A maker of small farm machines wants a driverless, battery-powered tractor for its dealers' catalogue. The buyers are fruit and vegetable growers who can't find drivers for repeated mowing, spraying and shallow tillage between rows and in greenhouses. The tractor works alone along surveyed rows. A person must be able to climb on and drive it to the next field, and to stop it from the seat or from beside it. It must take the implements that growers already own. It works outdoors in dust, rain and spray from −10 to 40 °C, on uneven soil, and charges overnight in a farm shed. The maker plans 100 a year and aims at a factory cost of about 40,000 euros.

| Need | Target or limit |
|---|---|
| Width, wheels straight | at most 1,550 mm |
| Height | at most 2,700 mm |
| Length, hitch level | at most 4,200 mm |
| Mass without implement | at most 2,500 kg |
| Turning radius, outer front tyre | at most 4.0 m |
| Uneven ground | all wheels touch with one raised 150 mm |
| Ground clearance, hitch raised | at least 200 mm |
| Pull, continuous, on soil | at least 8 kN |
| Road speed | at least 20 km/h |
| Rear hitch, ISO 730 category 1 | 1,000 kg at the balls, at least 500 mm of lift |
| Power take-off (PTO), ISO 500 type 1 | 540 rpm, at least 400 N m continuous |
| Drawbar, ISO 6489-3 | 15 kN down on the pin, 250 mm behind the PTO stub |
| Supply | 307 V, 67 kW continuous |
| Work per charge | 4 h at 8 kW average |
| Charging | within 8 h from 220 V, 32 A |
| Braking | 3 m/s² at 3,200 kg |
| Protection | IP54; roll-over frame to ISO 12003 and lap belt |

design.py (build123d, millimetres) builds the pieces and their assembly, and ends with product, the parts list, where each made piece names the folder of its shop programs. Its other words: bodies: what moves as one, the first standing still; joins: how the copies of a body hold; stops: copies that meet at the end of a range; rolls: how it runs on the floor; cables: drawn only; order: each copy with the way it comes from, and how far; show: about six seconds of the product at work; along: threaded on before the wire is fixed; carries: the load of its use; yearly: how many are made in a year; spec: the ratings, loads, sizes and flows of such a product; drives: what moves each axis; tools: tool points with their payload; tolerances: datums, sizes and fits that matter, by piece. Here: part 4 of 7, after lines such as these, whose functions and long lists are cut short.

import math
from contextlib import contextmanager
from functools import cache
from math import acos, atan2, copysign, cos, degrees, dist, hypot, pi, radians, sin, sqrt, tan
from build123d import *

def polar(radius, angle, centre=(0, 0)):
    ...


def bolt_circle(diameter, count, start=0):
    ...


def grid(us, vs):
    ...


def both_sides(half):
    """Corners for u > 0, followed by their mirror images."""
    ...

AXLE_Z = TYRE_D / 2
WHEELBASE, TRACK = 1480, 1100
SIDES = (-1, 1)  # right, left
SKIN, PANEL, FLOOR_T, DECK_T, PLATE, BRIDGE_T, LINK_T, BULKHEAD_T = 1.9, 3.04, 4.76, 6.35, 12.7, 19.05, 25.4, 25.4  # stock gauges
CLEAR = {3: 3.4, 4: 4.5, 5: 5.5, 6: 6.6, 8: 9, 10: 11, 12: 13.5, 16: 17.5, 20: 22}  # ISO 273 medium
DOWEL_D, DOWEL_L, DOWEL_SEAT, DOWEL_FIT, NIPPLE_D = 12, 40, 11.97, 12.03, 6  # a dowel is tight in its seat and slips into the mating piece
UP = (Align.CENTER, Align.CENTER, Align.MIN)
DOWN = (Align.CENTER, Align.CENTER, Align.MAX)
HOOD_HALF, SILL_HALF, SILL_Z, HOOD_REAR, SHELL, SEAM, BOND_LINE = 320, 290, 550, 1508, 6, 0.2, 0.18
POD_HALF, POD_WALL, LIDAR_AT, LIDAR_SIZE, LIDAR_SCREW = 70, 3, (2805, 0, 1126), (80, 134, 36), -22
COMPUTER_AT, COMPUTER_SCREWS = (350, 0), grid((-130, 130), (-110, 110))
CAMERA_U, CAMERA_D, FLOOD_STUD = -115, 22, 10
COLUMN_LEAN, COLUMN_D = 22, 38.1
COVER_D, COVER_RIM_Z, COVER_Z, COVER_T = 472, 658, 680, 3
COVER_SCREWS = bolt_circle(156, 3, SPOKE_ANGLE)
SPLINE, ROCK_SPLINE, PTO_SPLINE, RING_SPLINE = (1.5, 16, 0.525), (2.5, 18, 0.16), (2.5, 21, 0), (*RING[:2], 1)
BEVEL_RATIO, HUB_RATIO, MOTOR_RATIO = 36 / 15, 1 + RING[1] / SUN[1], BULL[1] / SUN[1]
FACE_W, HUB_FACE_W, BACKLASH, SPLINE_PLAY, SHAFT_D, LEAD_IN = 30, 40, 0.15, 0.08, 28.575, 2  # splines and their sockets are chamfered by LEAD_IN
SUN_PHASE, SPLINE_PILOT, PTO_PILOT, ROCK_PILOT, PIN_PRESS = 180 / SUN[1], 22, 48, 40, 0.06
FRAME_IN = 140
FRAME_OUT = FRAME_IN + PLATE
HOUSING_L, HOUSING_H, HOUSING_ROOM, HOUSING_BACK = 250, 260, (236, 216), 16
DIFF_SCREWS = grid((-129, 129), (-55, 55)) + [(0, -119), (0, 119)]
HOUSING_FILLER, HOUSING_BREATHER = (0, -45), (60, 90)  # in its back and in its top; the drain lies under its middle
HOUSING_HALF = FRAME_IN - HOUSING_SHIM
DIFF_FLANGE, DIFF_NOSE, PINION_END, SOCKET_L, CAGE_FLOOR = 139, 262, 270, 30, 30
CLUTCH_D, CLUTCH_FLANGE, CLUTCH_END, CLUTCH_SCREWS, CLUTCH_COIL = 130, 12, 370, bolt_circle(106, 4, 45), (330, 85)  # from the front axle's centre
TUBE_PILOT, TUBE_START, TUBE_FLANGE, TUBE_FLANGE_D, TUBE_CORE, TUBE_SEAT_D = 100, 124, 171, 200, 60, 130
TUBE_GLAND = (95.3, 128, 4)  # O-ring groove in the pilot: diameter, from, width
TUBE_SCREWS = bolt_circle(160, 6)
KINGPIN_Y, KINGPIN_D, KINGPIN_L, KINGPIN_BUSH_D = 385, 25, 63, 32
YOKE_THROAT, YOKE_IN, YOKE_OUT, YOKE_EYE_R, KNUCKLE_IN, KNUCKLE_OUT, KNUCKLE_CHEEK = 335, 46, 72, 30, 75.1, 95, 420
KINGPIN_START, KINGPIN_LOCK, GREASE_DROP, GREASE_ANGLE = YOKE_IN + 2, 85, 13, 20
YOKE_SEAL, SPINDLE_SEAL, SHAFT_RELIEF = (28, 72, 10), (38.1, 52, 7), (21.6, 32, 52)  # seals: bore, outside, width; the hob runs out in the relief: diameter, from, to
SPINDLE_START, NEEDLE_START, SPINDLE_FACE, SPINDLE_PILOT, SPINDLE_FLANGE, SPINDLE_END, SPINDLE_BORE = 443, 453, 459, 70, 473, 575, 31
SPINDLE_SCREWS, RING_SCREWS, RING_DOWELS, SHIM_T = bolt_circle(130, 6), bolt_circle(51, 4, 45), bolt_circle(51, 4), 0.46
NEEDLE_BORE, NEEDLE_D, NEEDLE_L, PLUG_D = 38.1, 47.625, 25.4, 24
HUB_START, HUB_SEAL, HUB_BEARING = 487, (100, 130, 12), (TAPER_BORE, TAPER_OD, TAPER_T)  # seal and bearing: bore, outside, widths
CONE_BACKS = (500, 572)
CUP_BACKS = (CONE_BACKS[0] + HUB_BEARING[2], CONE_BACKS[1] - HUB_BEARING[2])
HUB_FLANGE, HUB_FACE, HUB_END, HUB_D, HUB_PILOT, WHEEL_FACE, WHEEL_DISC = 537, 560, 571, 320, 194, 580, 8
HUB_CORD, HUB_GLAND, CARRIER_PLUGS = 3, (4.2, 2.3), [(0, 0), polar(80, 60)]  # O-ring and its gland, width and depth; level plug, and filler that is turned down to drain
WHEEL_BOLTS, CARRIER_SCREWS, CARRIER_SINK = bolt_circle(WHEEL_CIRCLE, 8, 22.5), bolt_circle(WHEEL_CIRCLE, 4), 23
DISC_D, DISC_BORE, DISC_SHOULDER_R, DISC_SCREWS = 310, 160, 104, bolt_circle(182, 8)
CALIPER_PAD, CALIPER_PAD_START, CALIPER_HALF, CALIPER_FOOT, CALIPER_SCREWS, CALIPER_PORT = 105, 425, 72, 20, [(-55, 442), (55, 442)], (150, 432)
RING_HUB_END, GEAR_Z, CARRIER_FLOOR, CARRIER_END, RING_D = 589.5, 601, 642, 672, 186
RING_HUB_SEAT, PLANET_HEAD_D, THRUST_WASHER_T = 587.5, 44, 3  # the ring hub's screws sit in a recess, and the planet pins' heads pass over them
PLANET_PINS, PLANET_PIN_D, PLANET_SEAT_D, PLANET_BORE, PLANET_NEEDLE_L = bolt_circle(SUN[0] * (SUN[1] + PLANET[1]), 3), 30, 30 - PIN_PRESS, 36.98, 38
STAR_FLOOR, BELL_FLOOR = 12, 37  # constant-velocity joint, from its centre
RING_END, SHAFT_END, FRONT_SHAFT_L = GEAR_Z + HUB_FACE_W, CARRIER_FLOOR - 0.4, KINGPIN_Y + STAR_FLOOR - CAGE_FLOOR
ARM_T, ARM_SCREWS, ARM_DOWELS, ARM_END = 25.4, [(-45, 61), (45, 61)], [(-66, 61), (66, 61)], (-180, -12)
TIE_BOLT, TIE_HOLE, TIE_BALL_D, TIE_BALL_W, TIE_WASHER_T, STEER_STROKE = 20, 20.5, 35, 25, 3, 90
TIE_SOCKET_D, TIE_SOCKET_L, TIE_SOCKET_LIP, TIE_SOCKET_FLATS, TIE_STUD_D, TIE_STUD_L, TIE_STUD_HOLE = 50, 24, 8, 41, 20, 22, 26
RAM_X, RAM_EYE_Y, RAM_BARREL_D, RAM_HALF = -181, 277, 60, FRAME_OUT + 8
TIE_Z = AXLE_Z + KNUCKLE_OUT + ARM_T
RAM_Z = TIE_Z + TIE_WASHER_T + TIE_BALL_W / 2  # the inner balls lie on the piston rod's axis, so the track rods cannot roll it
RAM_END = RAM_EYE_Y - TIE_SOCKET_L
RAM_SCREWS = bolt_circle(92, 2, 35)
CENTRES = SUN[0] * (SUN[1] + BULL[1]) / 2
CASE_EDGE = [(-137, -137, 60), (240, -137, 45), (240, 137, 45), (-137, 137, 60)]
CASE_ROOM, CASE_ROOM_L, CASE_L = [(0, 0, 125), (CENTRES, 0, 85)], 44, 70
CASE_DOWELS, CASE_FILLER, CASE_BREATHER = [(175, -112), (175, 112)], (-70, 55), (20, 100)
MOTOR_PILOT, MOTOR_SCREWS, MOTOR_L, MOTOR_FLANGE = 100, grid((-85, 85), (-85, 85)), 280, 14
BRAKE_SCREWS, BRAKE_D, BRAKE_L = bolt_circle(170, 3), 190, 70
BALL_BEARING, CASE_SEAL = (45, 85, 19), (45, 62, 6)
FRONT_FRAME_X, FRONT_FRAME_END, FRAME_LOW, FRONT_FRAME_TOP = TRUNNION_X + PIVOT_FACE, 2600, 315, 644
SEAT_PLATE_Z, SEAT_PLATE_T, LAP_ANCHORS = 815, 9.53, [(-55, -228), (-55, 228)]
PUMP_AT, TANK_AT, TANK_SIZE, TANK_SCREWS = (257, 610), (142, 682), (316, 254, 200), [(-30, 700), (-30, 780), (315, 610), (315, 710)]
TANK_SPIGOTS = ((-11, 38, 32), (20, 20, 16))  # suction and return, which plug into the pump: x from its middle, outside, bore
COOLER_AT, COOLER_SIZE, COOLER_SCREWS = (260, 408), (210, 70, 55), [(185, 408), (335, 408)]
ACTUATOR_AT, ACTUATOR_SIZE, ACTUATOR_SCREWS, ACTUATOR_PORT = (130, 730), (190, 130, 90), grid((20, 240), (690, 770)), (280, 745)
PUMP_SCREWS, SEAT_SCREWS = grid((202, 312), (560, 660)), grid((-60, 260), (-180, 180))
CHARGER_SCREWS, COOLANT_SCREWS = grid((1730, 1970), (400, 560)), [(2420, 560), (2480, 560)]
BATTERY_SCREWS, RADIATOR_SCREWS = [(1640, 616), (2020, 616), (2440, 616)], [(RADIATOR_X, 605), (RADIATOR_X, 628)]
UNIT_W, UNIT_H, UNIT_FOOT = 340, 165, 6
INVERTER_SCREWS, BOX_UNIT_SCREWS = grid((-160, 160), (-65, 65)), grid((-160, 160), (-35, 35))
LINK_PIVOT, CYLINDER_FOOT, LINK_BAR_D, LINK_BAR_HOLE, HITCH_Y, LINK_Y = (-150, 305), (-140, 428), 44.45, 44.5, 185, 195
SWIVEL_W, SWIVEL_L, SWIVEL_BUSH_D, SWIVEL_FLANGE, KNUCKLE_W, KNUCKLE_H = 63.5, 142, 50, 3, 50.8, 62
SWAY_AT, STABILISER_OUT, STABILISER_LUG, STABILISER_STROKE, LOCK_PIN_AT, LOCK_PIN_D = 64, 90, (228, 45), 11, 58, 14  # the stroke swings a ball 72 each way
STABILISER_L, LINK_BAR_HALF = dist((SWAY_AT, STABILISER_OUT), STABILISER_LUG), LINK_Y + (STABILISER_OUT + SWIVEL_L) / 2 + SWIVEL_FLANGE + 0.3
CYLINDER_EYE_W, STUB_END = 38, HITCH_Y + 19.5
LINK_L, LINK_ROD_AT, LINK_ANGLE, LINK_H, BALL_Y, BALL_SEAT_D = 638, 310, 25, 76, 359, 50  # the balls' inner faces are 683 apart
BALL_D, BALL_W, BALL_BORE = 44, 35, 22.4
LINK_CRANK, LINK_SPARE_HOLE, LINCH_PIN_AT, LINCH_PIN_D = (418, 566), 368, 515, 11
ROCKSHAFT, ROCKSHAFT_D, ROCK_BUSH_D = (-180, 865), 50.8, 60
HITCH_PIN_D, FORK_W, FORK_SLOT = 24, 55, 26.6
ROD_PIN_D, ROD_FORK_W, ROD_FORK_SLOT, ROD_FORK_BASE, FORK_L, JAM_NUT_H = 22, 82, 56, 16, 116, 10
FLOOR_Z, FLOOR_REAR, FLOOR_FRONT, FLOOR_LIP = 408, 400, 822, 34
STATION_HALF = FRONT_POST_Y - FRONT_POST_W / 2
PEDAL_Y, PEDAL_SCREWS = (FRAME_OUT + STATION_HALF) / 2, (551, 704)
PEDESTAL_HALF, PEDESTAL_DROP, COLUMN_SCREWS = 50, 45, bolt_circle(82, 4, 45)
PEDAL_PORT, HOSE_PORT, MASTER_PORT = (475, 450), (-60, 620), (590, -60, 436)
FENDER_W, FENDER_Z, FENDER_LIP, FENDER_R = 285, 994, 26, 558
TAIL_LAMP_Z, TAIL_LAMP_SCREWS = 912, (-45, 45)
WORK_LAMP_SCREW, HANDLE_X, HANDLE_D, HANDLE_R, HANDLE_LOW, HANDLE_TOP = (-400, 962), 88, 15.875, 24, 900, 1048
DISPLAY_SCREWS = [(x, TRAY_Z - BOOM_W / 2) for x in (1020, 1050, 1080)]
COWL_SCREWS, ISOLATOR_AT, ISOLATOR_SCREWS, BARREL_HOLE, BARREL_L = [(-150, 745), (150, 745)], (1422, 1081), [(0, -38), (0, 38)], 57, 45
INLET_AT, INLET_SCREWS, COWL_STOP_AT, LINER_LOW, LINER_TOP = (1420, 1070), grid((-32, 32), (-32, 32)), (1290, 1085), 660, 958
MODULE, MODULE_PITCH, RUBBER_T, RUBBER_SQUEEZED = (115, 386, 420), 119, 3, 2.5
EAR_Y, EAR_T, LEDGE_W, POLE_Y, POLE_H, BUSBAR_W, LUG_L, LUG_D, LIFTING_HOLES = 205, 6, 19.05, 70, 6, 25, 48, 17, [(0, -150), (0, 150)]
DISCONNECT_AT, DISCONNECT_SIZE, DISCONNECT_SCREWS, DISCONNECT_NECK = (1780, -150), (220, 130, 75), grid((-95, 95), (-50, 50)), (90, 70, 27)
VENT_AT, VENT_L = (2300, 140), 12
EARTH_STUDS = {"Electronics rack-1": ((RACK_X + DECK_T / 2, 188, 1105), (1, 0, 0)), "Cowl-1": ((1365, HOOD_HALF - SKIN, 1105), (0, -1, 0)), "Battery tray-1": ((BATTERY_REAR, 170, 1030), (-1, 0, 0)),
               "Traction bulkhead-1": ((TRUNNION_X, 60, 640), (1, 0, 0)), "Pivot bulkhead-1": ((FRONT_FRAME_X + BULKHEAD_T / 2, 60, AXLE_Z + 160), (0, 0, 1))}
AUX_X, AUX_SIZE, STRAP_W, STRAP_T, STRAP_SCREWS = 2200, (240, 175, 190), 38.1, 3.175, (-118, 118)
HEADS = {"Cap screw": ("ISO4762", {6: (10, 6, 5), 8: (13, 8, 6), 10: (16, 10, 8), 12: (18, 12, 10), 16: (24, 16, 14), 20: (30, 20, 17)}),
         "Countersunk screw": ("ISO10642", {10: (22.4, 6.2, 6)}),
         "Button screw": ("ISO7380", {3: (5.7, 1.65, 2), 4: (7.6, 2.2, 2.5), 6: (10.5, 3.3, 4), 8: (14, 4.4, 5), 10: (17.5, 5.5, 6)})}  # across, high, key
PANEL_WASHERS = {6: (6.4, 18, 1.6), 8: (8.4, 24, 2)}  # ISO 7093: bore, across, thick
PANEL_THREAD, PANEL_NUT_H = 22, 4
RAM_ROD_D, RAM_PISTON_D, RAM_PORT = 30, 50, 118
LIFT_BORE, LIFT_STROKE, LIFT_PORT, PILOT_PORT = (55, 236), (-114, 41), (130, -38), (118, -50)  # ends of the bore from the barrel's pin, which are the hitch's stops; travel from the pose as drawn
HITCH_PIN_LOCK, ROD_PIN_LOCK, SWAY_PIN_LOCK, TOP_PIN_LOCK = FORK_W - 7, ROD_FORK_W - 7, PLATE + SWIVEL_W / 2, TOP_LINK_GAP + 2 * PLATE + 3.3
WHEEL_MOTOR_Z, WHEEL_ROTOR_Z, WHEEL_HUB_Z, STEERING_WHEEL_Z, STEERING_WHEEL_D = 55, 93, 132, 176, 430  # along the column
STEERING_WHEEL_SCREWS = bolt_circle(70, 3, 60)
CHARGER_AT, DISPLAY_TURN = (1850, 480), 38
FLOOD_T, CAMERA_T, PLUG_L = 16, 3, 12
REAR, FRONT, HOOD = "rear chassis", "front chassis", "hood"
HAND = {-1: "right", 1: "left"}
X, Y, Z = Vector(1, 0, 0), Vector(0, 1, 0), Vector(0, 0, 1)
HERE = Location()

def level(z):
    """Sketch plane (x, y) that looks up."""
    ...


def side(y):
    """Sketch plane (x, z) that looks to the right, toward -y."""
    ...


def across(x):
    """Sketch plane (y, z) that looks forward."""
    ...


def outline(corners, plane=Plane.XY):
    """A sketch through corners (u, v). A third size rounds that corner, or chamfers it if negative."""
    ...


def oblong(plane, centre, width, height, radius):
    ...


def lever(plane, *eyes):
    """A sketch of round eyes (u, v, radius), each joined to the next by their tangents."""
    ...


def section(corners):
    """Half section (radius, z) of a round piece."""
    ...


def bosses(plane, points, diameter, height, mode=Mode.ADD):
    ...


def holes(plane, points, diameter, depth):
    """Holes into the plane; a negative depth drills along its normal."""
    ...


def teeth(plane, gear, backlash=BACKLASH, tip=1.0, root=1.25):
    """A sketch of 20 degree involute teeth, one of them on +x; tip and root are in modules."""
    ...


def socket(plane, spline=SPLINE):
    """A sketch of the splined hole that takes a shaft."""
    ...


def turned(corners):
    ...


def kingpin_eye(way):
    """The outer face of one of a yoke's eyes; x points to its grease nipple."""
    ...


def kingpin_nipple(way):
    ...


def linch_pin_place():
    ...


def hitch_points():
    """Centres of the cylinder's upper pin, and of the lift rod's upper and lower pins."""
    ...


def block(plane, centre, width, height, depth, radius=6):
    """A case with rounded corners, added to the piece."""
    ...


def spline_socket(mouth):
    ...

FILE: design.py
def make_differential_carrier():
    with BuildPart() as carrier:
        block(across(HOUSING_L / 2), (0, 0), 2 * FRAME_IN - 2, HOUSING_H - 2, DIFF_FLANGE - HOUSING_L / 2, 30)
        block(across(HOUSING_L / 2), (0, 0), HOUSING_ROOM[0] - 6, HOUSING_ROOM[1] - 6, -12, 25)
        revolve(outline([(DIFF_FLANGE, 0), (DIFF_FLANGE, 68), (DIFF_NOSE - 16, 42), (DIFF_NOSE - 16, CLUTCH_D / 2), (DIFF_NOSE, CLUTCH_D / 2), (DIFF_NOSE, 0)]), Axis.X)
        holes(across(DIFF_NOSE), CLUTCH_SCREWS, 10, 16)
        revolve(outline([(DIFF_NOSE, 34), (DIFF_NOSE, 39.97), (DIFF_NOSE + 4, 39.97, -1), (DIFF_NOSE + 4, 34)]), Axis.X)  # pilot for the clutch
        for y in (-76, 100):
            extrude(lever(side(y), (0, 0, 50), (70, 0, 56)), 24)
        holes(side(-FRAME_IN), [(0, 0)], 60, 2 * FRAME_IN)
        holes(across(PINION_END), [(0, 0)], 50, PINION_END - 100)
        holes(across(DIFF_FLANGE), DIFF_SCREWS, CLEAR[10], 20)
    return carrier.part


def make_differential_cage():
    """Crown wheel and cage with its side gears, drawn locked; z is the axle."""
    cone = lambda r: (r, -r / BEVEL_RATIO - 0.5)
    with BuildPart() as cage:
        revolve(section([(0, -100), (29.97, -100), (29.97, -75.9), (58, -75.9), (58, -60), (90, -60), cone(90), cone(62), (58, -26), (58, 50, 20), (40, 75.9), (29.97, 75.9), (29.97, 100), (0, 100)]), Axis.Z)
        for mouth in (level(CAGE_FLOOR + SOCKET_L), (-Plane.XY).offset(CAGE_FLOOR + SOCKET_L)):
            holes(mouth, [(0, 0)], SPINDLE_BORE, -50)
            spline_socket(mouth)
    return cage.part


def make_differential_pinion():
    with BuildPart() as pinion:
        revolve(section([(0, 62), (62 / BEVEL_RATIO, 62), (90 / BEVEL_RATIO, 90), (32, 96), (32, 112.9), (24.97, 112.9), (24.97, PINION_END - 7.9), (32, PINION_END - 7.9), (32, PINION_END), (0, PINION_END)]), Axis.Z)
        spline_socket(level(PINION_END))
    return pinion.part


def make_clutch_housing():
    with BuildPart() as housing:
        revolve(section([(40, DIFF_NOSE, -0.5), (CLUTCH_D / 2, DIFF_NOSE), (CLUTCH_D / 2, DIFF_NOSE + CLUTCH_FLANGE), (43, DIFF_NOSE + CLUTCH_FLANGE), (43, CLUTCH_END, -4), (22.03, CLUTCH_END), (22.03, CLUTCH_END - 20),
                         (35, CLUTCH_END - 20), (35, PINION_END + 20), (22.03, PINION_END + 20), (22.03, PINION_END + 1), (40, PINION_END + 1)]), Axis.Z)
        bosses(across(36), [(0, CLUTCH_COIL[0])], 44, CLUTCH_COIL[1] - 36)
        holes(level(DIFF_NOSE), CLUTCH_SCREWS, CLEAR[10], -CLUTCH_FLANGE)
    return housing.part


def make_clutch_shaft():
    """Input, sliding dog and output, drawn engaged and as one."""
    with BuildPart() as shaft:
        bosses(level(PINION_END + 1), [(0, 0)], 44, CLUTCH_END - PINION_END - 1)
        bosses(level(PINION_END + 20.1), [(0, 0)], 66, CLUTCH_END - PINION_END - 40.2)
        extrude(teeth(level(PINION_END + 1), SPLINE, 0), -SOCKET_L)
        spline_socket(level(CLUTCH_END))
    return shaft.part


def make_joint_star():
    """Inner race with its six balls."""
    with BuildPart() as star:
        Sphere(26)
        with PolarLocations(29, 6, 30):
            Sphere(7, rotation=(0, 90, 0))
        Box(90, 90, 2 * (SOCKET_L - STAR_FLOOR), mode=Mode.INTERSECT)
        spline_socket((-Plane.XY).offset(SOCKET_L - STAR_FLOOR))
    return star.part


def make_joint_bell():
    """Its hub runs in the spindle's needle bearing and seal; its boot is left out."""
    end = NEEDLE_START + NEEDLE_L - KINGPIN_Y - 0.3
    track = both_sides([(10, -12), (10, -8), (7.5, 0), (10, 8), (10, 23.5)])
    with BuildPart() as bell:
        revolve(section([(0, -10), (42, -10, -1), (42, 28, -4), (NEEDLE_BORE / 2, 35), (NEEDLE_BORE / 2, end, -1), (0, end)]), Axis.Z)
        Sphere(26.06, mode=Mode.SUBTRACT)
        for ball in range(6):
            extrude(outline(track, Plane.YZ.rotated((0, 0, 30 + 60 * ball))), 36.3, mode=Mode.SUBTRACT)
        extrude(socket(level(end)), BELL_FLOOR - end, mode=Mode.SUBTRACT)
    return bell.part


def make_motor_stator():
    with BuildPart() as stator:
        block(Plane.XY, (0, 0), 198, 198, MOTOR_FLANGE, 14)
        revolve(section([(18.05, -6), (MOTOR_PILOT / 2 - 0.02, -6, -1), (MOTOR_PILOT / 2 - 0.02, 0), (98, 0), (98, MOTOR_L, -2), (18.05, MOTOR_L)]), Axis.Z)
        for way in SIDES:
            block(level(180), (40, way * 90), 58, 70, 70)  # terminal box and coolant manifold
        holes(level(MOTOR_L), [(0, 0)], 36.1, 2 * MOTOR_L)
        holes(level(MOTOR_L - 35), [(0, 0)], 122, MOTOR_L - 70)
        holes(Plane.XY, MOTOR_SCREWS, CLEAR[10], -MOTOR_FLANGE)
        holes(level(MOTOR_L), BRAKE_SCREWS, 8, 24)
    return stator.part


def make_motor_rotor():
    tip = (CASE_ROOM_L - FACE_W) / 2 - CASE_L
    with BuildPart() as rotor:
        revolve(section([(0, tip - 4), (10.9, tip - 4, -0.5), (10.9, tip - 1.3), (10.5, tip - 1.3), (10.5, tip + FACE_W), (18, tip + FACE_W), (18, 35.1), (60, 35.1), (60, MOTOR_L - 35.1), (18, MOTOR_L - 35.1), (18, MOTOR_L), (0, MOTOR_L)]), Axis.Z)
        for z in (tip, MOTOR_L):
            extrude(teeth(level(z), SPLINE, 0), FACE_W)
    return rotor.part


def make_brake_magnet():
    with BuildPart() as brake:
        revolve(section([(76, 0), (BRAKE_D / 2, 0), (BRAKE_D / 2, BRAKE_L, -2), (0, BRAKE_L), (0, 34), (26, 34), (26, 12.3), (76, 12.3)]), Axis.Z)
        holes(Plane.XY, BRAKE_SCREWS, CLEAR[8], -BRAKE_L)
    return brake.part


def make_brake_disc():
    with BuildPart() as disc:
        revolve(section([(0, 0.15), (74, 0.15), (74, 12.15), (24, 12.15), (24, SOCKET_L), (0, SOCKET_L)]), Axis.Z)
        spline_socket(level(SOCKET_L))
    return disc.part


def make_steering_barrel():
    with BuildPart() as barrel:
        Cylinder(RAM_BARREL_D / 2, 2 * RAM_HALF)
        extrude(lever(level(FRAME_OUT), (*RAM_SCREWS[0], 14), (0, 0, 34), (*RAM_SCREWS[1], 14)), RAM_HALF - FRAME_OUT)
        holes(across(-RAM_BARREL_D / 2), [(0, -RAM_PORT), (0, RAM_PORT)], 14, -3)
        Cylinder(RAM_PISTON_D / 2, 2 * STEER_STROKE + 30, mode=Mode.SUBTRACT)  # the piston's ends of travel are the steering stops
        Cylinder(RAM_ROD_D / 2 + 0.03, 2 * RAM_HALF, mode=Mode.SUBTRACT)
        holes(level(RAM_HALF), RAM_SCREWS, CLEAR[12], RAM_HALF - FRAME_OUT)
    return barrel.part


def make_steering_rod():
    with BuildPart() as rod:
        Cylinder(RAM_ROD_D / 2, 2 * RAM_END)
        Cylinder(RAM_PISTON_D / 2 - 0.03, 30)
        for way in SIDES:
            holes(level(way * RAM_END), [(0, 0)], TIE_STUD_D, way * TIE_STUD_HOLE)
    return rod.part


def clevis(eye, neck, length, width=FORK_W, slot=FORK_SLOT, pin=HITCH_PIN_D, lock=HITCH_PIN_LOCK, base=10):
    """A fork along +x with its pin on z."""
    with BuildPart() as fork:
        extrude(lever(Plane.XY, (0, 0, eye), (length, 0, neck)), width / 2, both=True)
        split(bisect_by=across(length), keep=Keep.BOTTOM)
        Box(2 * (length - base), 4 * eye, slot, mode=Mode.SUBTRACT)
        Cylinder(pin / 2 + 0.05, width, mode=Mode.SUBTRACT)
        holes(side(-2 * eye), [(0, way * (lock - width / 2)) for way in SIDES], 6, 4 * eye)
    return fork.part


def make_lift_barrel():
    (floor, gland), rod = LIFT_BORE, RAM_ROD_D / 2 + 0.03
    with BuildPart() as barrel:
        extrude(lever(Plane.XY, (0, 0, 34), (28, 0, 24)), CYLINDER_EYE_W / 2, both=True)
        Cylinder(LINK_BAR_D / 2 + 0.06, CYLINDER_EYE_W, mode=Mode.SUBTRACT)
        revolve(outline([(floor - 14, 0), (floor - 14, 30), (gland + 30, 30, -3), (gland + 30, rod), (gland, rod), (gland, RAM_PISTON_D / 2), (floor, RAM_PISTON_D / 2), (floor, 0)]), Axis.X)
        block(across(LIFT_PORT[0]), (LIFT_PORT[1], 0), 24, 30, -60, 3)  # load-holding valve
    return barrel.part


def make_lift_ram():
    with BuildPart() as ram:
        add(clevis(26, 20, 90))
        bosses(across(90), [(0, 0)], RAM_ROD_D, 190)
        bosses(across(280), [(0, 0)], RAM_PISTON_D - 0.06, 26)
    return ram.part


def make_rod_fork():
    """Two bosses hold the ball; the wide slot lets the raised link sway."""
    with BuildPart() as fork:
        add(clevis(26, 24, FORK_L, ROD_FORK_W, ROD_FORK_SLOT, ROD_PIN_D, ROD_PIN_LOCK, ROD_FORK_BASE))
        for way in SIDES:
            bosses(level(way * ROD_FORK_SLOT / 2), [(0, 0)], 28, way * (BALL_W + 0.6 - ROD_FORK_SLOT) / 2)
        Cylinder(ROD_PIN_D / 2 + 0.05, ROD_FORK_SLOT, mode=Mode.SUBTRACT)
        bosses(across(FORK_L), [(0, 0)], 20, 55)
    return fork.part


def make_link_ball():
    with BuildPart() as ball:
        Sphere(BALL_D / 2)
        Box(BALL_SEAT_D, BALL_SEAT_D, BALL_W, mode=Mode.INTERSECT)
        Hole(BALL_BORE / 2)
    return ball.part


def make_rod_ball():
    return make_link_ball()


def make_ball_socket():
    with BuildPart() as seat:
        Cylinder(BALL_SEAT_D / 2 - 0.1, LINK_T)
        Sphere(BALL_D / 2 + 0.05, mode=Mode.SUBTRACT)
    return seat.part


def make_stabiliser_tube():
    """The rod's head meets the ends of the bore at the ends of the sway."""
    floor, gland = LOCK_PIN_AT - 20 - STABILISER_STROKE, LOCK_PIN_AT + 20 + STABILISER_STROKE
    with BuildPart() as tube:
        Cylinder(24, KNUCKLE_H)
        revolve(outline([(0, 0), (0, 21), (gland + 9, 21, -1), (gland + 9, 14.05), (gland, 14.05), (gland, 16.05), (floor, 16.05), (floor, 0)]), Axis.X)
        holes(level(KNUCKLE_H / 2), [(0, 0)], HITCH_PIN_D + 0.1, KNUCKLE_H)
        holes(level(KNUCKLE_H / 2), [(LOCK_PIN_AT, 0)], LOCK_PIN_D + 0.2, KNUCKLE_H)
        holes(side(-24), [(0, 0)], 6, 48)
    return tube.part


def make_stabiliser_rod():
    lock = STABILISER_L - LOCK_PIN_AT
    with BuildPart() as rod:
        add(clevis(24, 16, 60))
        bosses(across(60), [(0, 0)], 28, lock - 60)
        bosses(across(lock - 20), [(0, 0)], 32, 40)
        holes(level(20), [(lock, 0)], LOCK_PIN_D + 1, 40)
    return rod.part


def make_hydraulic_pump():
    with BuildPart() as pump:
        block(Plane.XY, (0, 0), 150, 140, 70)  # valve block
        revolve(section([(0, 70), (45, 70), (45, 110), (72, 110, -3), (72, 268, -8), (0, 268)]), Axis.Z)
        holes(Plane.XY, unit_holes(PUMP_SCREWS, PUMP_AT), 8, -18)
        for x, outside, _ in TANK_SPIGOTS:
            holes(Plane.XY, [(x, 0)], outside + 0.1, -20)
    return pump.part


def make_oil_tank():
    """Its oil stands above the pump's inlet; its filler is reached beside the seat."""
    (width, height, depth), (pump_x, pump_y) = TANK_SIZE, unit_holes([PUMP_AT], TANK_AT)[0]
    with BuildPart() as tank:
        block(Plane.XY, (0, 0), width, height, depth, 10)
        for x, y in unit_holes(TANK_SCREWS, TANK_AT):
            block(Plane.XY, (x - copysign(6, x), y), 36, 30, 4)
        bosses(side(height / 2), [(-60, depth - 40), (60, depth - 40)], 50, -26)  # filter head and filler cap
        for x, outside, bore in TANK_SPIGOTS:
            bosses(Plane.XY, [(pump_x + x, pump_y)], outside, -PLATE - 15)
            holes(Plane.XY, [(pump_x + x, pump_y)], bore, PLATE + 15)
        holes(Plane.XY, unit_holes(TANK_SCREWS, TANK_AT), CLEAR[8], -4)
        holes(Plane.XY, unit_holes(PUMP_SCREWS[:2], TANK_AT), 18, -10)
    return tank.part


def make_oil_cooler():
    with BuildPart() as cooler:
        block(Plane.XY, (0, 0), *COOLER_SIZE)
        holes(Plane.XY, unit_holes(COOLER_SCREWS, COOLER_AT), 8, -18)
    return cooler.part


def make_brake_actuator():
    width, height, depth = ACTUATOR_SIZE
    with BuildPart() as actuator:
        block(Plane.XY, (0, 0), width + 54, height, 4)
        block(Plane.XY, (0, 0), width, height, depth)
        bosses(level(depth), [(-45, 0), (45, 0)], 76, 80)  # pump motor and accumulator
        holes(Plane.XY, unit_holes(ACTUATOR_SCREWS, ACTUATOR_AT), CLEAR[8], -4)
    return actuator.part


def unit_holes(screws, centre):
    return [(x - centre[0], z - centre[1]) for x, z in screws]


def finned_case(width, height, depth):
    with BuildPart() as case:
        block(Plane.XY, (0, 0), width, height, depth, 10)
        with Locations(level(depth)), GridLocations(1, 18, 1, int(height / 18) - 1):
            Box(width, 9, 20, mode=Mode.SUBTRACT)
    return case.part


def make_charger():
    with BuildPart() as charger:
        add(finned_case(290, 200, 110))
        holes(Plane.XY, unit_holes(CHARGER_SCREWS, CHARGER_AT), 8, -18)
    return charger.part


def make_coolant_pump():
    with BuildPart() as pump:
        block(Plane.XY, (0, 0), 84, 70, 22)
        revolve(section([(0, 22), (33, 22), (33, 90), (42, 90), (42, 120, 8), (0, 120)]), Axis.Z)
        holes(Plane.XY, [(-30, 0), (30, 0)], 8, -18)
    return pump.part


def rack_unit(depth, screws):
    with BuildPart() as unit:
        block(Plane.XY, (0, 0), UNIT_W, UNIT_H, UNIT_FOOT)
        add(finned_case(UNIT_W - 60, UNIT_H, depth))
        for way in SIDES:
            bosses(across(way * (UNIT_W / 2 - 30)), [(0, 32), (0, 66)], 28, way * 10)  # keyed sockets
        holes(Plane.XY, screws, CLEAR[6], -UNIT_FOOT)
    return unit.part


def make_inverter():
    return rack_unit(105, INVERTER_SCREWS)


def make_junction_box():
    return rack_unit(125, BOX_UNIT_SCREWS)


def make_converter():
    return rack_unit(95, BOX_UNIT_SCREWS)


def make_battery_module():
    """Its top lies on z = 0."""
    poles = [(0, way * POLE_Y) for way in SIDES]
    with BuildPart() as module:
        Box(*MODULE, align=DOWN)
        chamfer(module.edges().group_by(Axis.Z)[0], 5)
        block(Plane.XY, (0, 0), 60, 2 * EAR_Y + 16, -EAR_T)
        block(Plane.XY, (0, 0), 30, 20, 14, 2)  # socket of the sense lead
        bosses(Plane.XY, poles, 24, POLE_H)
        holes(level(POLE_H), poles, 8, 14)
        holes(Plane.XY, LIFTING_HOLES, 10, 18)
        holes(Plane.XY, [(0, way * EAR_Y) for way in SIDES], CLEAR[8], EAR_T)
    return module.part


def make_cable_lug():
    with BuildPart() as lug:
        block(Plane.XY, (0, -6), 24, 36, PANEL)
        bosses(side(-18), [(0, LUG_D / 2 - 0.5)], LUG_D, LUG_L - 18)
        holes(Plane.XY, [(0, 0)], 8.4, -PANEL)
    return lug.part


def make_battery_disconnect():
    """Its neck reaches through the lid, so that both leads of the pack end inside the box."""
    length, width, height = DISCONNECT_NECK
    with BuildPart() as unit:
        block(Plane.XY, (0, 0), *DISCONNECT_SIZE, 10)
        block(Plane.XY, (0, 0), length, width, -height)
        block(across(DISCONNECT_SIZE[0] / 2), (0, 38), 80, 50, 45)  # service plug
        holes(Plane.XY, DISCONNECT_SCREWS, 6, -12)
    return unit.part


def make_battery_vent():
    """Its membrane lets the sealed box breathe, and its valve opens if a cell gives off gas"""
    return turned([(8, -VENT_L), (PANEL_THREAD / 2, -VENT_L, -1), (PANEL_THREAD / 2, 0), (18, 0), (18, 12, 3), (0, 12), (0, 8), (8, 8)])


def make_isolator_body():
    with BuildPart() as body:
        extrude(outline([(*corner, 16) for corner in bolt_circle(112, 4)]), 3)
        revolve(section([(0, -BARREL_L), (28, -BARREL_L, -1), (28, 0), (28, 12, 5), (11, 20), (11, 52), (0, 52)]), Axis.Z)
        holes(Plane.XY, ISOLATOR_SCREWS, CLEAR[6], -3)
    return body.part


def make_isolator_handle():
    with BuildPart() as handle:
        extrude(lever(level(52), (0, -36, 6), (0, 0, 13), (0, 36, 6)), 20)
    return handle.part


def make_auxiliary_battery():
    with BuildPart() as battery:
        Box(*AUX_SIZE, align=UP)
        chamfer(battery.edges().filter_by(Axis.X).group_by(Axis.Z)[-1], 5)
        for way in SIDES:
            block(level(AUX_SIZE[2]), (way * (STRAP_W / 2 + 25.2), 0), 50, 150, 6)  # cell caps, each side of the strap
        bosses(level(AUX_SIZE[2]), [(-95, -55), (-95, 55)], 18, 18)
    return battery.part


def make_radiator():
    with BuildPart() as radiator:
        block(across(-15), (0, FRONT_FRAME_TOP + 190), 340, 380, 40, 12)
        bosses(across(25), [(0, FRONT_FRAME_TOP + 190)], 300, 45)  # fan shroud
        bosses(level(FRONT_FRAME_TOP + 380), [(5, -130)], 38, 22)  # pressure cap
        holes(across(70), [polar(90, 60 * k, (0, FRONT_FRAME_TOP + 190)) for k in range(6)], 80, 40)
        for way in SIDES:
            block(side(way * FRAME_OUT), (0, FRONT_FRAME_TOP - 20), 30, 66, -way * 4, 4)
        holes(side(-HOOD_HALF), [(0, z) for _, z in RADIATOR_SCREWS], CLEAR[8], 2 * HOOD_HALF)
    return radiator.part


def make_seat():
    base = SEAT_PLATE_Z + SEAT_PLATE_T
    with BuildPart() as seat:
        extrude(outline([(-80, base + 14, 22), (290, base + 14, 22), (300, 922, 35), (40, 895, 70), (-55, 1100, 30), (-126, 1100, 30)], Plane.XZ), 165, both=True)
        fillet(seat.edges().group_by(Axis.Y)[0] + seat.edges().group_by(Axis.Y)[-1], 18)
        block(level(base), (100, 0), 350, 390, 5)
        block(level(base), (100, 0), 300, 260, 16)
        holes(level(base), SEAT_SCREWS, CLEAR[8], -5)
    return seat.part


def make_belt_reel():
    """The lap belt is drawn rolled up, with its tongue at the reel."""
    with BuildPart() as reel:
        block(Plane.XY, (34, 0), 110, 44, 4)
        block(Plane.XY, (54, 0), 70, 50, 76, 10)
        block(level(76), (54, 0), 46, 4, 50, 1)
        holes(Plane.XY, [(0, 0)], CLEAR[12], -4)
    return reel.part


def make_belt_buckle():
    with BuildPart() as buckle:
        block(Plane.XY, (25, 0), 92, 44, 4)
        block(Plane.XY, (50, 0), 30, 5, 70, 1)
        block(level(70), (50, 0), 48, 28, 70, 8)
        holes(Plane.XY, [(0, 0)], CLEAR[12], -4)
    return buckle.part


def make_pedal():
    with BuildPart() as pedal:
        block(level(FLOOR_Z), (sum(PEDAL_SCREWS) / 2, 0), 178, 80, 6)
        extrude(outline([(562, 414), (578, 414), (692, 556, 4), (676, 562, 4)], side(31)), 62)
        extrude(lever(side(14), (640, 478, 24), (668, 430, 18)), 28)
        holes(level(FLOOR_Z), [(x, 0) for x in PEDAL_SCREWS], CLEAR[6], -6)
    return pedal.part


def make_brake_pedal():
    x, y, z = MASTER_PORT
    with BuildPart() as pedal:
        add(make_pedal())
        block(level(FLOOR_Z), (660, y + 12), 50, 56, z - FLOOR_Z)
        bosses(across(x), [(y, z)], 34, 110)  # master cylinder
        bosses(level(z + 8), [(x + 35, y)], 44, 60)  # its reservoir
    return pedal.part


def make_steering_unit():
    with BuildPart() as unit:
        block(level(-PEDESTAL_DROP - DECK_T), (0, 0), 84, 84, -110, 10)
        holes(level(-PEDESTAL_DROP - DECK_T), COLUMN_SCREWS, 10, 18)
        holes(level(-PEDESTAL_DROP - DECK_T), [(0, 0)], 40, 80)
    return unit.part


def make_steering_spool():
    with BuildPart() as spool:
        bosses(level(-PEDESTAL_DROP - DECK_T), [(0, 0)], 39.94, -79.9)
        spline_socket(level(-PEDESTAL_DROP - DECK_T))
    return spool.part


def make_steering_motor():
    with BuildPart() as motor:
        block(level(-PEDESTAL_DROP), (0, 0), 84, 84, 8, 10)
        bosses(level(-PEDESTAL_DROP), [(0, 0)], COLUMN_D, PEDESTAL_DROP + WHEEL_MOTOR_Z)
        bosses(level(WHEEL_MOTOR_Z), [(0, 0)], 110, -26)
        extrude(lever(level(WHEEL_MOTOR_Z), (0, 0, 88), (80, 0, 38)), WHEEL_ROTOR_Z - WHEEL_MOTOR_Z - 0.2)
        holes(level(WHEEL_ROTOR_Z), [(0, 0)], SHAFT_D + 0.1, 200)
        holes(level(-PEDESTAL_DROP), COLUMN_SCREWS, CLEAR[10], -8)
    return motor.part


def make_steering_rotor():
    with BuildPart() as rotor:
        revolve(section([(0, -PEDESTAL_DROP - DECK_T), (SHAFT_D / 2, -PEDESTAL_DROP - DECK_T), (SHAFT_D / 2, WHEEL_ROTOR_Z), (86, WHEEL_ROTOR_Z), (86, WHEEL_HUB_Z, 5), (0, WHEEL_HUB_Z)]), Axis.Z)
        extrude(teeth(level(-PEDESTAL_DROP - DECK_T), SPLINE, 0), -SOCKET_L)
        holes(level(WHEEL_HUB_Z), STEERING_WHEEL_SCREWS, 8, 18)
    return rotor.part


def make_steering_wheel():
    rim = STEERING_WHEEL_D / 2 - 15
    with BuildPart() as wheel:
        with Locations(level(STEERING_WHEEL_Z)):
            Torus(rim, 15)
        bosses(level(WHEEL_HUB_Z), [(0, 0)], 110, 16)
        for turn in (0, 120, 240):
            spoke = [(48, WHEEL_HUB_Z + 2), (rim, STEERING_WHEEL_Z - 7), (rim, STEERING_WHEEL_Z + 5), (48, WHEEL_HUB_Z + 15)]
            extrude(outline(spoke, Plane.XZ.rotated((0, 0, turn + 180))), 16, both=True)
        holes(level(WHEEL_HUB_Z), STEERING_WHEEL_SCREWS, CLEAR[8], -16)
    return wheel.part


def panel_part(*head):
    """A part with an M22 barrel behind its panel, which lies under z = 0."""
    return turned([(0, -32), (PANEL_THREAD / 2, -32, -1), (PANEL_THREAD / 2, 0), *head])


def make_stop_button():
    return panel_part((15, 0), (15, 12), (10, 12), (10, 20), (20, 20), (20, 32, 8), (0, 32))


def make_key_switch():
    with BuildPart() as switch:
        add(panel_part((17, 0), (15, 12), (0, 12)))
        block(Plane.XZ.offset(-1.5), (0, 24), 22, 30, 3, 5)
    return switch.part


def make_selector():
    return panel_part((18, 0), (8, 14), (6, 22), (16, 22, 7), (16, 48, 12), (0, 48))


def make_lamp_switch():
    with BuildPart() as switch:
        add(panel_part((15, 0), (14, 8), (0, 8)))
        extrude(lever(level(8), (-14, 12, 8), (16, -13, 7)), 12)
    return switch.part


def make_gauge():
    return panel_part((38, 0), (38, 10, 3), (33, 10), (33, 7), (0, 7))


def make_keypad():
    with BuildPart() as keypad:
        add(panel_part((0, 0)))
        block(Plane.XY, (0, 0), 156, 64, 5, 8)
        for key in grid((-54, -18, 18, 54), (-15, 15)):
            block(level(5), key, 26, 22, 2, 4)
    return keypad.part


def make_stub_antenna():
    return panel_part((16, 0), (16, 10, 2), (9, 14), (7, 42, 5), (0, 42))


def make_camera():
    return panel_part((16, 0), (15, CAMERA_T), (9, CAMERA_T), (8, 1), (0, 2))


def make_flood_lamp():
    with BuildPart() as lamp:
        extrude(oblong(Plane.XY, (0, 0), 115, 82, 10), FLOOD_T, taper=12)
        bosses(Plane.XY, [(0, 0)], FLOOD_STUD, -22)
    return lamp.part


def make_tail_lamp():
    with BuildPart() as lamp:
        block(Plane.XY, (0, 0), 170, 84, 16, 10)
        for u in (-55, 0, 55):  # three lenses
            block(level(16), (u, 0), 52, 76, 8, 7)
        fillet(lamp.edges().group_by(Axis.Z)[-1], 3)
        holes(Plane.XY, [(y, 0) for y in TAIL_LAMP_SCREWS], 6, -14)
    return lamp.part


def make_marker_lamp():
    return make_tail_lamp()


def make_work_lamp():
    """Its foot lies on the right fender's wall, on y = 0."""
    with BuildPart() as lamp:
        block(side(0), (0, 38), 22, 110, -18)
        revolve(outline([(-26, 0), (-26, 47, 6), (8, 47, 14), (26, 20, 10), (26, 0)], Plane((0, 9, 126))), Axis((0, 9, 126), (1, 0, 0)))
        holes(side(0), [(0, 0)], 8, 16)
    return lamp.part


def make_antenna():
    with BuildPart() as antenna:
        revolve(section([(0, -28), (8, -28, -1), (8, 0), (42, 0), (42, 10, 3), (24, 14), (24, 42), (80, 58, 3), (80, 72, 8), (45, 92, 80), (0, 92)]), Axis.Z)
        bosses(level(52), [(-52, 0)], 14, -26)
    return antenna.part


def make_display():
    """Display with its arm; the clamp plate lies on the right boom, on y = 0."""
    x, z = DISPLAY_SCREWS[1]
    back = Plane((985, 48, 1845), x_dir=(*polar(1, DISPLAY_TURN), 0), z_dir=(*polar(1, DISPLAY_TURN - 90), 0))
    with BuildPart() as display:
        block(side(0), (x, z), 110, 34, 6)
        extrude(outline([(x - 72, z), (x - 84, 1965), (x - 66, 1880, 8), (x - 36, 1880, 8), (x - 36, 1930), (x + 18, z), (x - 12, z), (x - 54, 1950), (x - 62, 1970), (x - 50, z)], side(0)), 6)
        bosses(side(-1), [(x - 52, 1896)], 24, -42)
        block(back, (0, 0), 235, 195, -38, 22)
        block(back, (0, 10), 130, 130, 16, 10)
        for u in (-100, -88, -76, 76, 88, 100):  # cooling ribs
            block(back, (u, 10), 5, 130, 9, 2)
        bosses(back, [(u, -76) for u in (-45, 0, 45)], 24, 14)  # sockets
        holes(side(0), DISPLAY_SCREWS, CLEAR[6], -6)
    return display.part


def make_lidar():
    with BuildPart() as lidar:
        block(level(-LIDAR_SIZE[2] / 2), (0, 0), *LIDAR_SIZE, 8)
        for way in SIDES:
            holes(side(way * LIDAR_SIZE[1] / 2), [(LIDAR_SCREW, 0)], 6, -way * 12)
    return lidar.part


def make_computer():
    with BuildPart() as computer:
        add(finned_case(300, 250, 95))
        holes(Plane.XY, COMPUTER_SCREWS, 6, -14)
    return computer.part


def make_charge_inlet():
    with BuildPart() as inlet:
        block(Plane.XY, (0, 0), 80, 80, 4)
        revolve(section([(0, -BARREL_L), (28, -BARREL_L), (28, 0), (31, 0), (31, 16, 4), (0, 16)]), Axis.Z)
        holes(Plane.XY, INLET_SCREWS, CLEAR[6], -4)
    return inlet.part


# Every copy with its place, its body, its joins and its step of assembly
PLACES, BODIES, JOINS, ORDER, SCREWS = {}, {REAR: []}, [], [], {}
benches = [ORDER]


def copies(piece, places, body=REAR):
    names = []
    for place in places if isinstance(places, list) else [places]:
        PLACES.setdefault(piece, []).append(place)
        names.append(f"{piece}-{len(PLACES[piece])}")
    BODIES.setdefault(body, []).extend(names)
    return names


def step(names, *moves, **words):
    """moves lead from the copies' place outward."""
    way = {"path": list(moves)} if len(moves) > 1 else {"from": moves[0].normalized(), "travel": moves[0].length} if moves else {}
    benches[-1].append({"put": names, **way, **words})
    return names


def join(kind, these, those):
    JOINS.extend([these[k % len(these)], those[k % len(those)], kind] for k in range(max(len(these), len(those))))


def put(piece, places, body=REAR, *moves, **joins):
    names = step(copies(piece, places, body), *moves)
    for kind, others in joins.items():
        join(kind, names, others)
    return names


@contextmanager
def aside(name, *moves, **words):
    """What is put within is built on a bench of its own, and then put in as one."""
    benches.append([])
    yield
    steps = benches.pop()
    benches[-1].append({"group": name, "steps": steps})
    step(["@" + name], *moves, **words)


def frame(origin, x_dir, z_dir):
    return Location(Plane(origin, x_dir=x_dir, z_dir=z_dir))


def normal(place):
    return Plane(place).z_dir


def on(place, z, points=((0, 0),), over=False):
    """Places at points of the plane z of another place; over turns them upside down."""
    return [place * Pos(u, v, z) * Rot(180 * over, 0, 0) for u, v in points]


def flank(y, way, points):
    """Places at points (x, z) of the plane y that look to the right (-1) or to the left (1)."""
    return [frame((x, y, z), X, Y * way) for x, z in points]


def screws(kind, size, length, places, body=REAR, *onward):
    name = f"{kind} screw M{size}x{length}"
    SCREWS[name] = f"{HEADS[kind + ' screw'][0]} M{size}x{length}"
    return put(name, places, body, normal(places[0]) * (length + 2), *onward)


def panel_screws(size, length, places, body=REAR):
    """Button screws on plastic: a large washer spreads the load."""
    put(f"Panel washer M{size}", places, body, normal(places[0]) * 10)
    return screws("Button", size, length, [place * Pos(0, 0, PANEL_WASHERS[size][2]) for place in places], body)


def nuts(size, places, body=REAR, *onward):
    SCREWS[f"Nut M{size}"] = f"ISO7040 M{size}"
    return put(f"Nut M{size}", places, body, normal(places[0]) * max(25, 1.5 * size), *onward)


def screw_in(piece, place, body=REAR):
    put(piece, place, body, normal(place) * 16)


def dowels(places, seat, body=REAR):
    """Dowels with their outer ends at the places, pressed into the copy seat."""
    put("Dowel", places, body, normal(places[0]) * DOWEL_L, press=seat)


def line_hole(piece, place, wall, body=REAR):
    put(piece, place, body, normal(place) * 16, press=wall)


def earth_stud(metal, body, *onward):
    at, way = EARTH_STUDS[metal[0]]
    put("Earth stud", Location(Plane(at, z_dir=way)), body, Vector(way) * 20, *onward, weld=metal)


def in_panel(piece, place, thickness, body=REAR):
    put(piece, place, body, normal(place) * 40)
    put("Panel nut", on(place, -thickness, over=True), body, normal(place) * -32)


def plate_at(y, way, thickness):
    """Places a plate that is drawn from y = 0 to its thickness, so that it lies outside of |y|."""
    return Pos(0, way * y - thickness * (way < 0), 0)


def axle(x, way):
    return frame((x, 0, AXLE_Z), X * -way, Y * way)


def gear_module(case, shaft, rotor):
    """Gear case, bull gear, bearings and motor."""
    out, motor = normal(case), case * Pos(CENTRES, 0, CASE_L)
    housing = put("Gear case", case)
    put("Case seal", on(case, CASE_L - 0.5, over=True), REAR, out * 20, press=housing)
    dowels(on(case, -DOWEL_L / 2, CASE_DOWELS, True), housing)
    screw_in("Oil plug", case * frame((CASE_EDGE[0][0] + 1, 0, CASE_ROOM_L / 2), Y, -X))
    screw_in("Oil plug", case * Pos(*CASE_FILLER, CASE_L))
    screw_in("Breather", case * Pos(*CASE_BREATHER, CASE_L))
    with aside(shaft + " gear", out * -110):
        if shaft == "pto":
            journals = put("PTO shaft", case, shaft)
            put("PTO gear", on(case, CASE_ROOM_L / 2), shaft, out * 80)
        else:
            journals = put("Bull gear", on(case, CASE_ROOM_L / 2), shaft)
        for z, way in ((CASE_ROOM_L, 1), (-BALL_BEARING[2], -1)):
            rings = step(copies("Bearing inner", on(case, z), shaft) + copies("Bearing outer", on(case, z)), out * way * 130)
            join("press", rings[:1], journals)
    with aside(rotor, out * 80):
        turning, tip = motor * Rot(0, 0, SUN_PHASE), (CASE_ROOM_L - FACE_W) / 2 - CASE_L
        step(copies("Motor stator", motor) + (shaft_end := copies("Motor rotor", turning, rotor)))
        put("Motor pinion", on(turning, tip), rotor, out * -40)
        put("Circlip", on(turning, tip - 1.2), rotor, out * -10, snap=shaft_end)
    screws("Cap", 10, 30, on(motor, MOTOR_FLANGE, MOTOR_SCREWS))
    return motor


def axle_centre(x, body, name, *moves):
    """Axle housing and differential, with the pinion toward the roll pivot."""
    toward = -1 if x else 1
    centre = Pos(x, 0, AXLE_Z) * Rot(0, 0, 90 - 90 * toward)
    with aside(name, *moves):
        put("Axle housing", centre, body)
        screw_in("Oil plug", centre * frame((0, 0, 2.5 - HOUSING_H / 2), X, -Z), body)
        screw_in("Oil plug", centre * frame((-HOUSING_L / 2, *HOUSING_FILLER), Y, -X), body)
        screw_in("Breather", centre * Pos(*HOUSING_BREATHER, HOUSING_H / 2 - 0.8), body)
        step(copies("Differential carrier", centre, body) + copies("Differential cage", axle(x, -toward) * Rot(0, 0, -toward * SUN_PHASE), name) + copies("Differential pinion", frame((x, 0, AXLE_Z), Z, X * toward), "drive shaft"), X * toward * 230)
        screws("Cap", 10, 30, on(centre * Location(Plane.YZ), DIFF_FLANGE, DIFF_SCREWS), body)
        if x:
            nose = frame((x, 0, AXLE_Z), Z, -X)
            step(copies("Clutch housing", nose, body) + copies("Clutch shaft", nose, "drive shaft"), X * -40)
            screws("Cap", 10, 25, on(nose, DIFF_NOSE + CLUTCH_FLANGE, CLUTCH_SCREWS), body)
    put("Housing shim", [axle(x, way) * Pos(0, 0, HOUSING_HALF) for way in SIDES], body, Z * -330)

def sealed_tube(piece, at, body):
    tube = put(piece, at, body)
    put("Tube O ring", on(at, TUBE_GLAND[1] + TUBE_GLAND[2] / 2), body, normal(at) * -15)
    return tube


def tube_screws(at, body):
    """The screws of an axle tube or yoke come up beside its neck."""
    for way in SIDES:
        screws("Cap", 16, 50, on(at, TUBE_FLANGE, [p for p in TUBE_SCREWS if p[0] * way > 0]), body, Plane(at).x_dir * way * (150 if body == REAR else 70) + normal(at) * 160 * (body == REAR), Z * -400)


def wheel_end(x, way, fixed, wheel, shaft, shaft_piece, shaft_start):
    """Spindle, hub and planetary reduction."""
    at, out = axle(x, way), Y * way
    phased = at * Rot(0, 0, way * SUN_PHASE)
    with aside(wheel + " spindle", out * 40):
        spindle = put("Spindle", at, fixed)
        if x:
            put("Shaft needles", on(at, NEEDLE_START), fixed, out * -40, press=spindle)
            put("Spindle seal", on(at, SPINDLE_START), fixed, out * -20, press=spindle)
        dowels(on(at, RING_HUB_SEAT, RING_DOWELS), spindle, fixed)
    screws("Cap", 12, 35, on(at, SPINDLE_FLANGE, SPINDLE_SCREWS), fixed)
    with aside(wheel + " hub", out * 110):
        hub = put("Hub", at, wheel)
        for back, toward in zip(CUP_BACKS, SIDES):
            seat = on(at, back, over=toward < 0)
            rings = step(copies("Taper outer ring", seat, wheel) + copies("Taper inner ring", seat, fixed), out * toward * 50)
            join("press", rings, hub + spindle)
        put("Hub seal", on(at, HUB_START), wheel, out * -20, press=hub)
        put("Wheel stud", on(at, HUB_FLANGE, WHEEL_BOLTS), wheel, out * -130, press=hub)
        if not x:
            put("Wheel brake disc", on(at, HUB_START), wheel, out * -20)
            screws("Cap", 10, 30, on(at, HUB_START, DISC_SCREWS, True), wheel)
    if not x:
        put("Brake caliper", at, fixed, Z * 80)
        screws("Cap", 16, 40, on(HERE, AXLE_Z + CALIPER_PAD + CALIPER_FOOT, [(u, way * z) for u, z in CALIPER_SCREWS]), fixed)
    put("Hub shim", on(at, SPINDLE_END), fixed, out * 20)
    with aside(wheel + " ring gear", out * 20):
        ring_hub = put("Ring hub", at, fixed)
        put("Ring gear", on(at, CONE_BACKS[1]), fixed, out * 30, press=ring_hub)
    screws("Cap", 10, 35, on(at, RING_HUB_SEAT, RING_SCREWS), fixed)
    put(shaft_piece, on(phased, shaft_start), shaft, out * (SHAFT_END - shaft_start))
    put("Thrust washer", on(at, GEAR_Z - THRUST_WASHER_T - 0.25), shaft, out * 40)
    put("Sun gear", on(phased, GEAR_Z), shaft, out * 40)
    put("Hub O ring", on(at, HUB_FACE + HUB_GLAND[1] / 2), wheel, out * 90)
    with aside(wheel + " carrier", out * 90):
        carrier = put("Planet carrier", at, wheel)
        for k, pin in enumerate(PLANET_PINS):
            planet = f"{wheel} planet {k + 1}"
            gear = put("Planet gear", on(at, GEAR_Z, [pin]), planet, out * -90)
            put("Planet needles", on(at, GEAR_Z + (HUB_FACE_W - PLANET_NEEDLE_L) / 2, [pin]), planet, out * -90, press=gear)
        put("Planet pin", on(at, 0, PLANET_PINS), wheel, out * -120, press=carrier)
        put("Oil plug", on(at, CARRIER_END, CARRIER_PLUGS), wheel, out * 20)
    screws("Countersunk", 10, 40, on(at, WHEEL_FACE - (CARRIER_SINK - HEADS["Countersunk screw"][1][10][0]) / 2, CARRIER_SCREWS), wheel)


def road_wheel(x, way, wheel):
    at, out = axle(x, way), Y * way
    step(copies("Rim", at, wheel) + copies("Tyre", frame((x, way * TRACK / 2, AXLE_Z), X, -Y), wheel), out * 260)
    put("Wheel nut", on(at, WHEEL_FACE + WHEEL_DISC, WHEEL_BOLTS), wheel, out * 40)
    put("Cover spacer", on(at, CARRIER_END, COVER_SCREWS), wheel, out * 30)
    put("Wheel cover", at, wheel, out * 40)
    put("Cover spider", on(at, COVER_Z + SEAM / 2), wheel, out * 20)
    screws("Button", 8, 25, on(at, COVER_Z + SEAM / 2 + PANEL, COVER_SCREWS), wheel)


def steered_end(way):
    at, out, knuckle, stub = axle(WHEELBASE, way), Y * way, HAND[way] + " knuckle", HAND[way] + " stub shaft"
    kingpin, phased = Pos(WHEELBASE, way * KINGPIN_Y, AXLE_Z), axle(WHEELBASE, way) * Rot(0, 0, way * SUN_PHASE)
    with aside(HAND[way] + " yoke", out * 40):
        yoke = sealed_tube("Axle yoke", at, FRONT)
        put("Yoke seal", on(at, TUBE_START + YOKE_SEAL[2], over=True), FRONT, out * -20, press=yoke)
        for up in SIDES:
            eye = at * Location(kingpin_eye(up))
            put("Kingpin bush", eye, FRONT, normal(eye) * 30, press=yoke)
            screw_in("Grease nipple", at * Location(kingpin_nipple(up)), FRONT)
    tube_screws(at, FRONT)
    put("Front half shaft", on(phased, CAGE_FLOOR), "front axle", out * 400)
    centre = phased * Pos(0, 0, KINGPIN_Y)
    step(copies("Joint star", centre, "front axle") + copies("Joint bell", centre, stub), out * 110)
    casting = put("Knuckle", at, knuckle, out * 110)
    for up in SIDES:
        put("Kingpin", on(kingpin, up * KINGPIN_START, over=up < 0), knuckle, Z * up * 55, press=casting)
        put("Spring pin", kingpin * frame((0, 0, up * KINGPIN_LOCK), Y, X), knuckle, X * 80, press=casting)
    dowels(on(kingpin, KNUCKLE_OUT + 22, [(x, way * y) for x, y in ARM_DOWELS]), casting, knuckle)
    put("Steering arm", on(kingpin, KNUCKLE_OUT + ARM_T * (way < 0), over=way < 0), knuckle, Z * 25)
    screws("Cap", 12, 45, on(kingpin, KNUCKLE_OUT + ARM_T, [(x, way * y) for x, y in ARM_SCREWS]), knuckle)
    eye, inner = Vector(WHEELBASE + ARM_END[0], way * (KINGPIN_Y + ARM_END[1]), TIE_Z), Vector(WHEELBASE + RAM_X, way * RAM_EYE_Y, RAM_Z)
    outer = eye + Z * (RAM_Z - TIE_Z)
    step(copies("Tie rod", frame(outer, inner - outer, Z), HAND[way] + " tie rod") + copies("Tie ball", Pos(outer), knuckle) + copies("Tie socket", frame(inner, X, out), "steering rod"), out * TIE_STUD_HOLE, Z * 40)
    put("Tie washer", Pos(eye), knuckle, out * 40)
    screws("Cap", TIE_BOLT, 80, [Pos(outer + Z * TIE_BALL_W / 2)], knuckle)
    nuts(TIE_BOLT, on(Pos(eye), -ARM_T, over=True), knuckle)
    wheel_end(WHEELBASE, way, knuckle, f"front {HAND[way]} wheel", stub, "Stub shaft", KINGPIN_Y + BELL_FLOOR)


def pinned(piece, place, lock, body, *onward):
    pin = put(piece, place, body, normal(place) * 95)
    cross = place * Pos(0, 0, -lock) * Rot(-90, 0, 0)
    put("Spring pin", cross, body, normal(cross) * 52, *onward, press=pin)


def ball_eye(ball, place, plate, body, ball_body):
    """A ball in its socket, which is welded square into an upright plate."""
    out = Y * copysign(1, normal(place).Y)
    names = step(copies("Ball socket", frame(place.position, X, out), body) + copies(ball, place, ball_body), out * 40)
    join("weld", names[:1], plate)


def lower_linkage(way, rod_eye):
    """A lower link on its swivel, with the stabiliser whose pin locks the sway."""
    out, hand, heading = Y * way, HAND[way], Vector(-cos(radians(LINK_ANGLE)), 0, sin(radians(LINK_ANGLE)))
    swivel, body, up = hand + " swivel", hand + " lower link", Y.cross(heading)
    spot = lambda along, outward=0: Vector(LINK_PIVOT[0], way * (LINK_Y + outward), LINK_PIVOT[1]) + heading * along
    middle, link = frame(spot(0, STABILISER_OUT / 2), heading, out), frame(spot(0), heading, out)
    hub = put("Swivel block", middle, swivel)
    for end in SIDES:
        put("Swivel jaw", on(frame(middle.position, heading, up * end), SWIVEL_W / 2), swivel, up * end * 30, weld=hub)
    for end in SIDES:
        put("Swivel bush", on(middle, end * SWIVEL_L / 2, over=end < 0), swivel, out * end * 40, press=hub)
    screw_in("Grease nipple", frame(spot(-SWIVEL_W / 2, STABILISER_OUT / 2), up, -heading), swivel)
    with aside(body, heading * 80):
        plate = put("Lower link", link, body)
        put("Link knuckle", frame(spot(SWAY_AT), heading, up), body, heading * -30, weld=plate)
        put("Stabiliser lug", frame(spot(*STABILISER_LUG), heading * -way, up), body, out * 30, weld=plate)
        ball_eye("Rod ball", rod_eye, plate, body, hand + " lift rod")
        ball_eye("Link ball", frame(spot(LINK_L, BALL_Y - LINK_Y), heading, out), plate, body, body)
    pinned("Sway pin", frame(spot(SWAY_AT) + up * SWAY_PIN_LOCK, heading * way, up), SWAY_PIN_LOCK, body, out * -20)
    front, rear = spot(SWAY_AT, STABILISER_OUT), spot(*STABILISER_LUG)
    tube = frame(front, rear - front, up)
    step(copies("Stabiliser tube", tube, hand + " stabiliser") + copies("Stabiliser rod", frame(rear, front - rear, up), hand + " sway"), out * 100)
    pinned("Sway pin", frame(front + up * SWAY_PIN_LOCK, (front - rear) * way, up), SWAY_PIN_LOCK, hand + " stabiliser", out * 100)
    pinned("Hitch pin", frame(rear + up * FORK_W / 2, (front - rear) * way, up), HITCH_PIN_LOCK, hand + " sway", out * 150)
    put("Lock pin", on(tube, 21, [(LOCK_PIN_AT, 0)]), hand + " lock pin", up * 110)
    put("Linch pin", frame(spot(*linch_pin_place()) + up * LINK_H / 2, out * (LINK_CRANK[1] - LINK_CRANK[0]) - heading * (BALL_Y - LINK_Y), up), body, up * 70, rests=plate)


def hitch_side(way):
    out, hand, rod_body = Y * way, HAND[way], HAND[way] + " lift rod"
    shaft, foot, ram_pin, top, low = (Vector(x, way * HITCH_Y, z) for x, z in (ROCKSHAFT, CYLINDER_FOOT, *hitch_points()))
    low += out * (LINK_Y - HITCH_Y)
    along = lambda a, b, z_dir=-Y: frame(a, b - a, (b - a).cross(z_dir).cross(b - a))
    eyes = [along(top, low, out), along(low, top, out)]
    with aside(hand + " lift arm", out * 60):
        ball_eye("Rod ball", eyes[0], put("Lift arm", along(shaft, top), "rockshaft"), "rockshaft", rod_body)
        step(copies("Lift barrel", along(foot, ram_pin), hand + " lift barrel") + copies("Lift ram", along(ram_pin, foot), hand + " lift ram"), Z * -90)
        pinned("Hitch pin", along(ram_pin, foot, out) * Pos(0, 0, FORK_W / 2), HITCH_PIN_LOCK, hand + " lift ram", out * -100)
    with aside(hand + " lower linkage", out * 156, Z * -300):
        lower_linkage(way, eyes[1])
    with aside(rod_body, top - low - X * 130, turn={"at": low, "axis": normal(eyes[1]) * way, "angle": -15}):
        rod = eyes[0] * Rot(0, 90, 0)
        put("Lift rod", on(rod, FORK_L + JAM_NUT_H), rod_body)
        for end, eye in zip(SIDES, eyes):
            with aside(f"{rod_body} fork {1 + (end > 0)}", normal(rod) * end * 50):
                put("Rod fork", eye, rod_body)
                put("Jam nut", on(eye * Rot(0, 90, 0), FORK_L), rod_body, normal(rod) * end * -60)
    for eye in eyes:
        pinned("Rod pin", eye * Pos(0, 0, ROD_FORK_W / 2) * Rot(0, 0, 180 * (Plane(eye).y_dir.X > 0)), ROD_PIN_LOCK, rod_body, X * -400)
    for end, point, body in ((HITCH_Y + LINK_T / 2, ROCKSHAFT, "rockshaft"), (STUB_END, CYLINDER_FOOT, REAR), (LINK_BAR_HALF, LINK_PIVOT, REAR)):
        onward = (out * 100, Z * 350, X * -600) * (point == CYLINDER_FOOT)
        put("End washer", flank(way * end, way, [point]), body, out * 20, *onward)
        screws("Cap", 12, 25, flank(way * (end + DECK_T), way, [point]), body, *onward)


def fender(name, at, way, kind, lamp, body, out):
    """A welded fender with its lamp; way is its outer side in its own frame, where its inner edge is on y = 0."""
    with aside(name, *((out * 30, Z * 110, out * 200) if body == REAR else (out * 120,))):
        middle = at * Pos(0, way * FENDER_W / 2, 0)
        top = put("Fender top", middle, body)
        put(kind + " skirt", at * plate_at(FENDER_W - SKIN, way, SKIN), body, out * 30, weld=top)
        inner = put(kind + " wall", at * plate_at(0, way, PANEL if body == REAR else FLOOR_T), body, out * -30, weld=top)
        if name == "right rear fender":
            put("Grab handle", Pos(HANDLE_X, HANDLE_D / 2 - STATION_HALF, 0), body, out * -30, weld=inner)
        end = middle * frame((-SKIN / 2, 0, TAIL_LAMP_Z), Y, -X)
        put(lamp, end, body, normal(end) * 20)
        screws("Button", 6, 12, on(end, -SKIN, [(y, 0) for y in TAIL_LAMP_SCREWS], True), body)
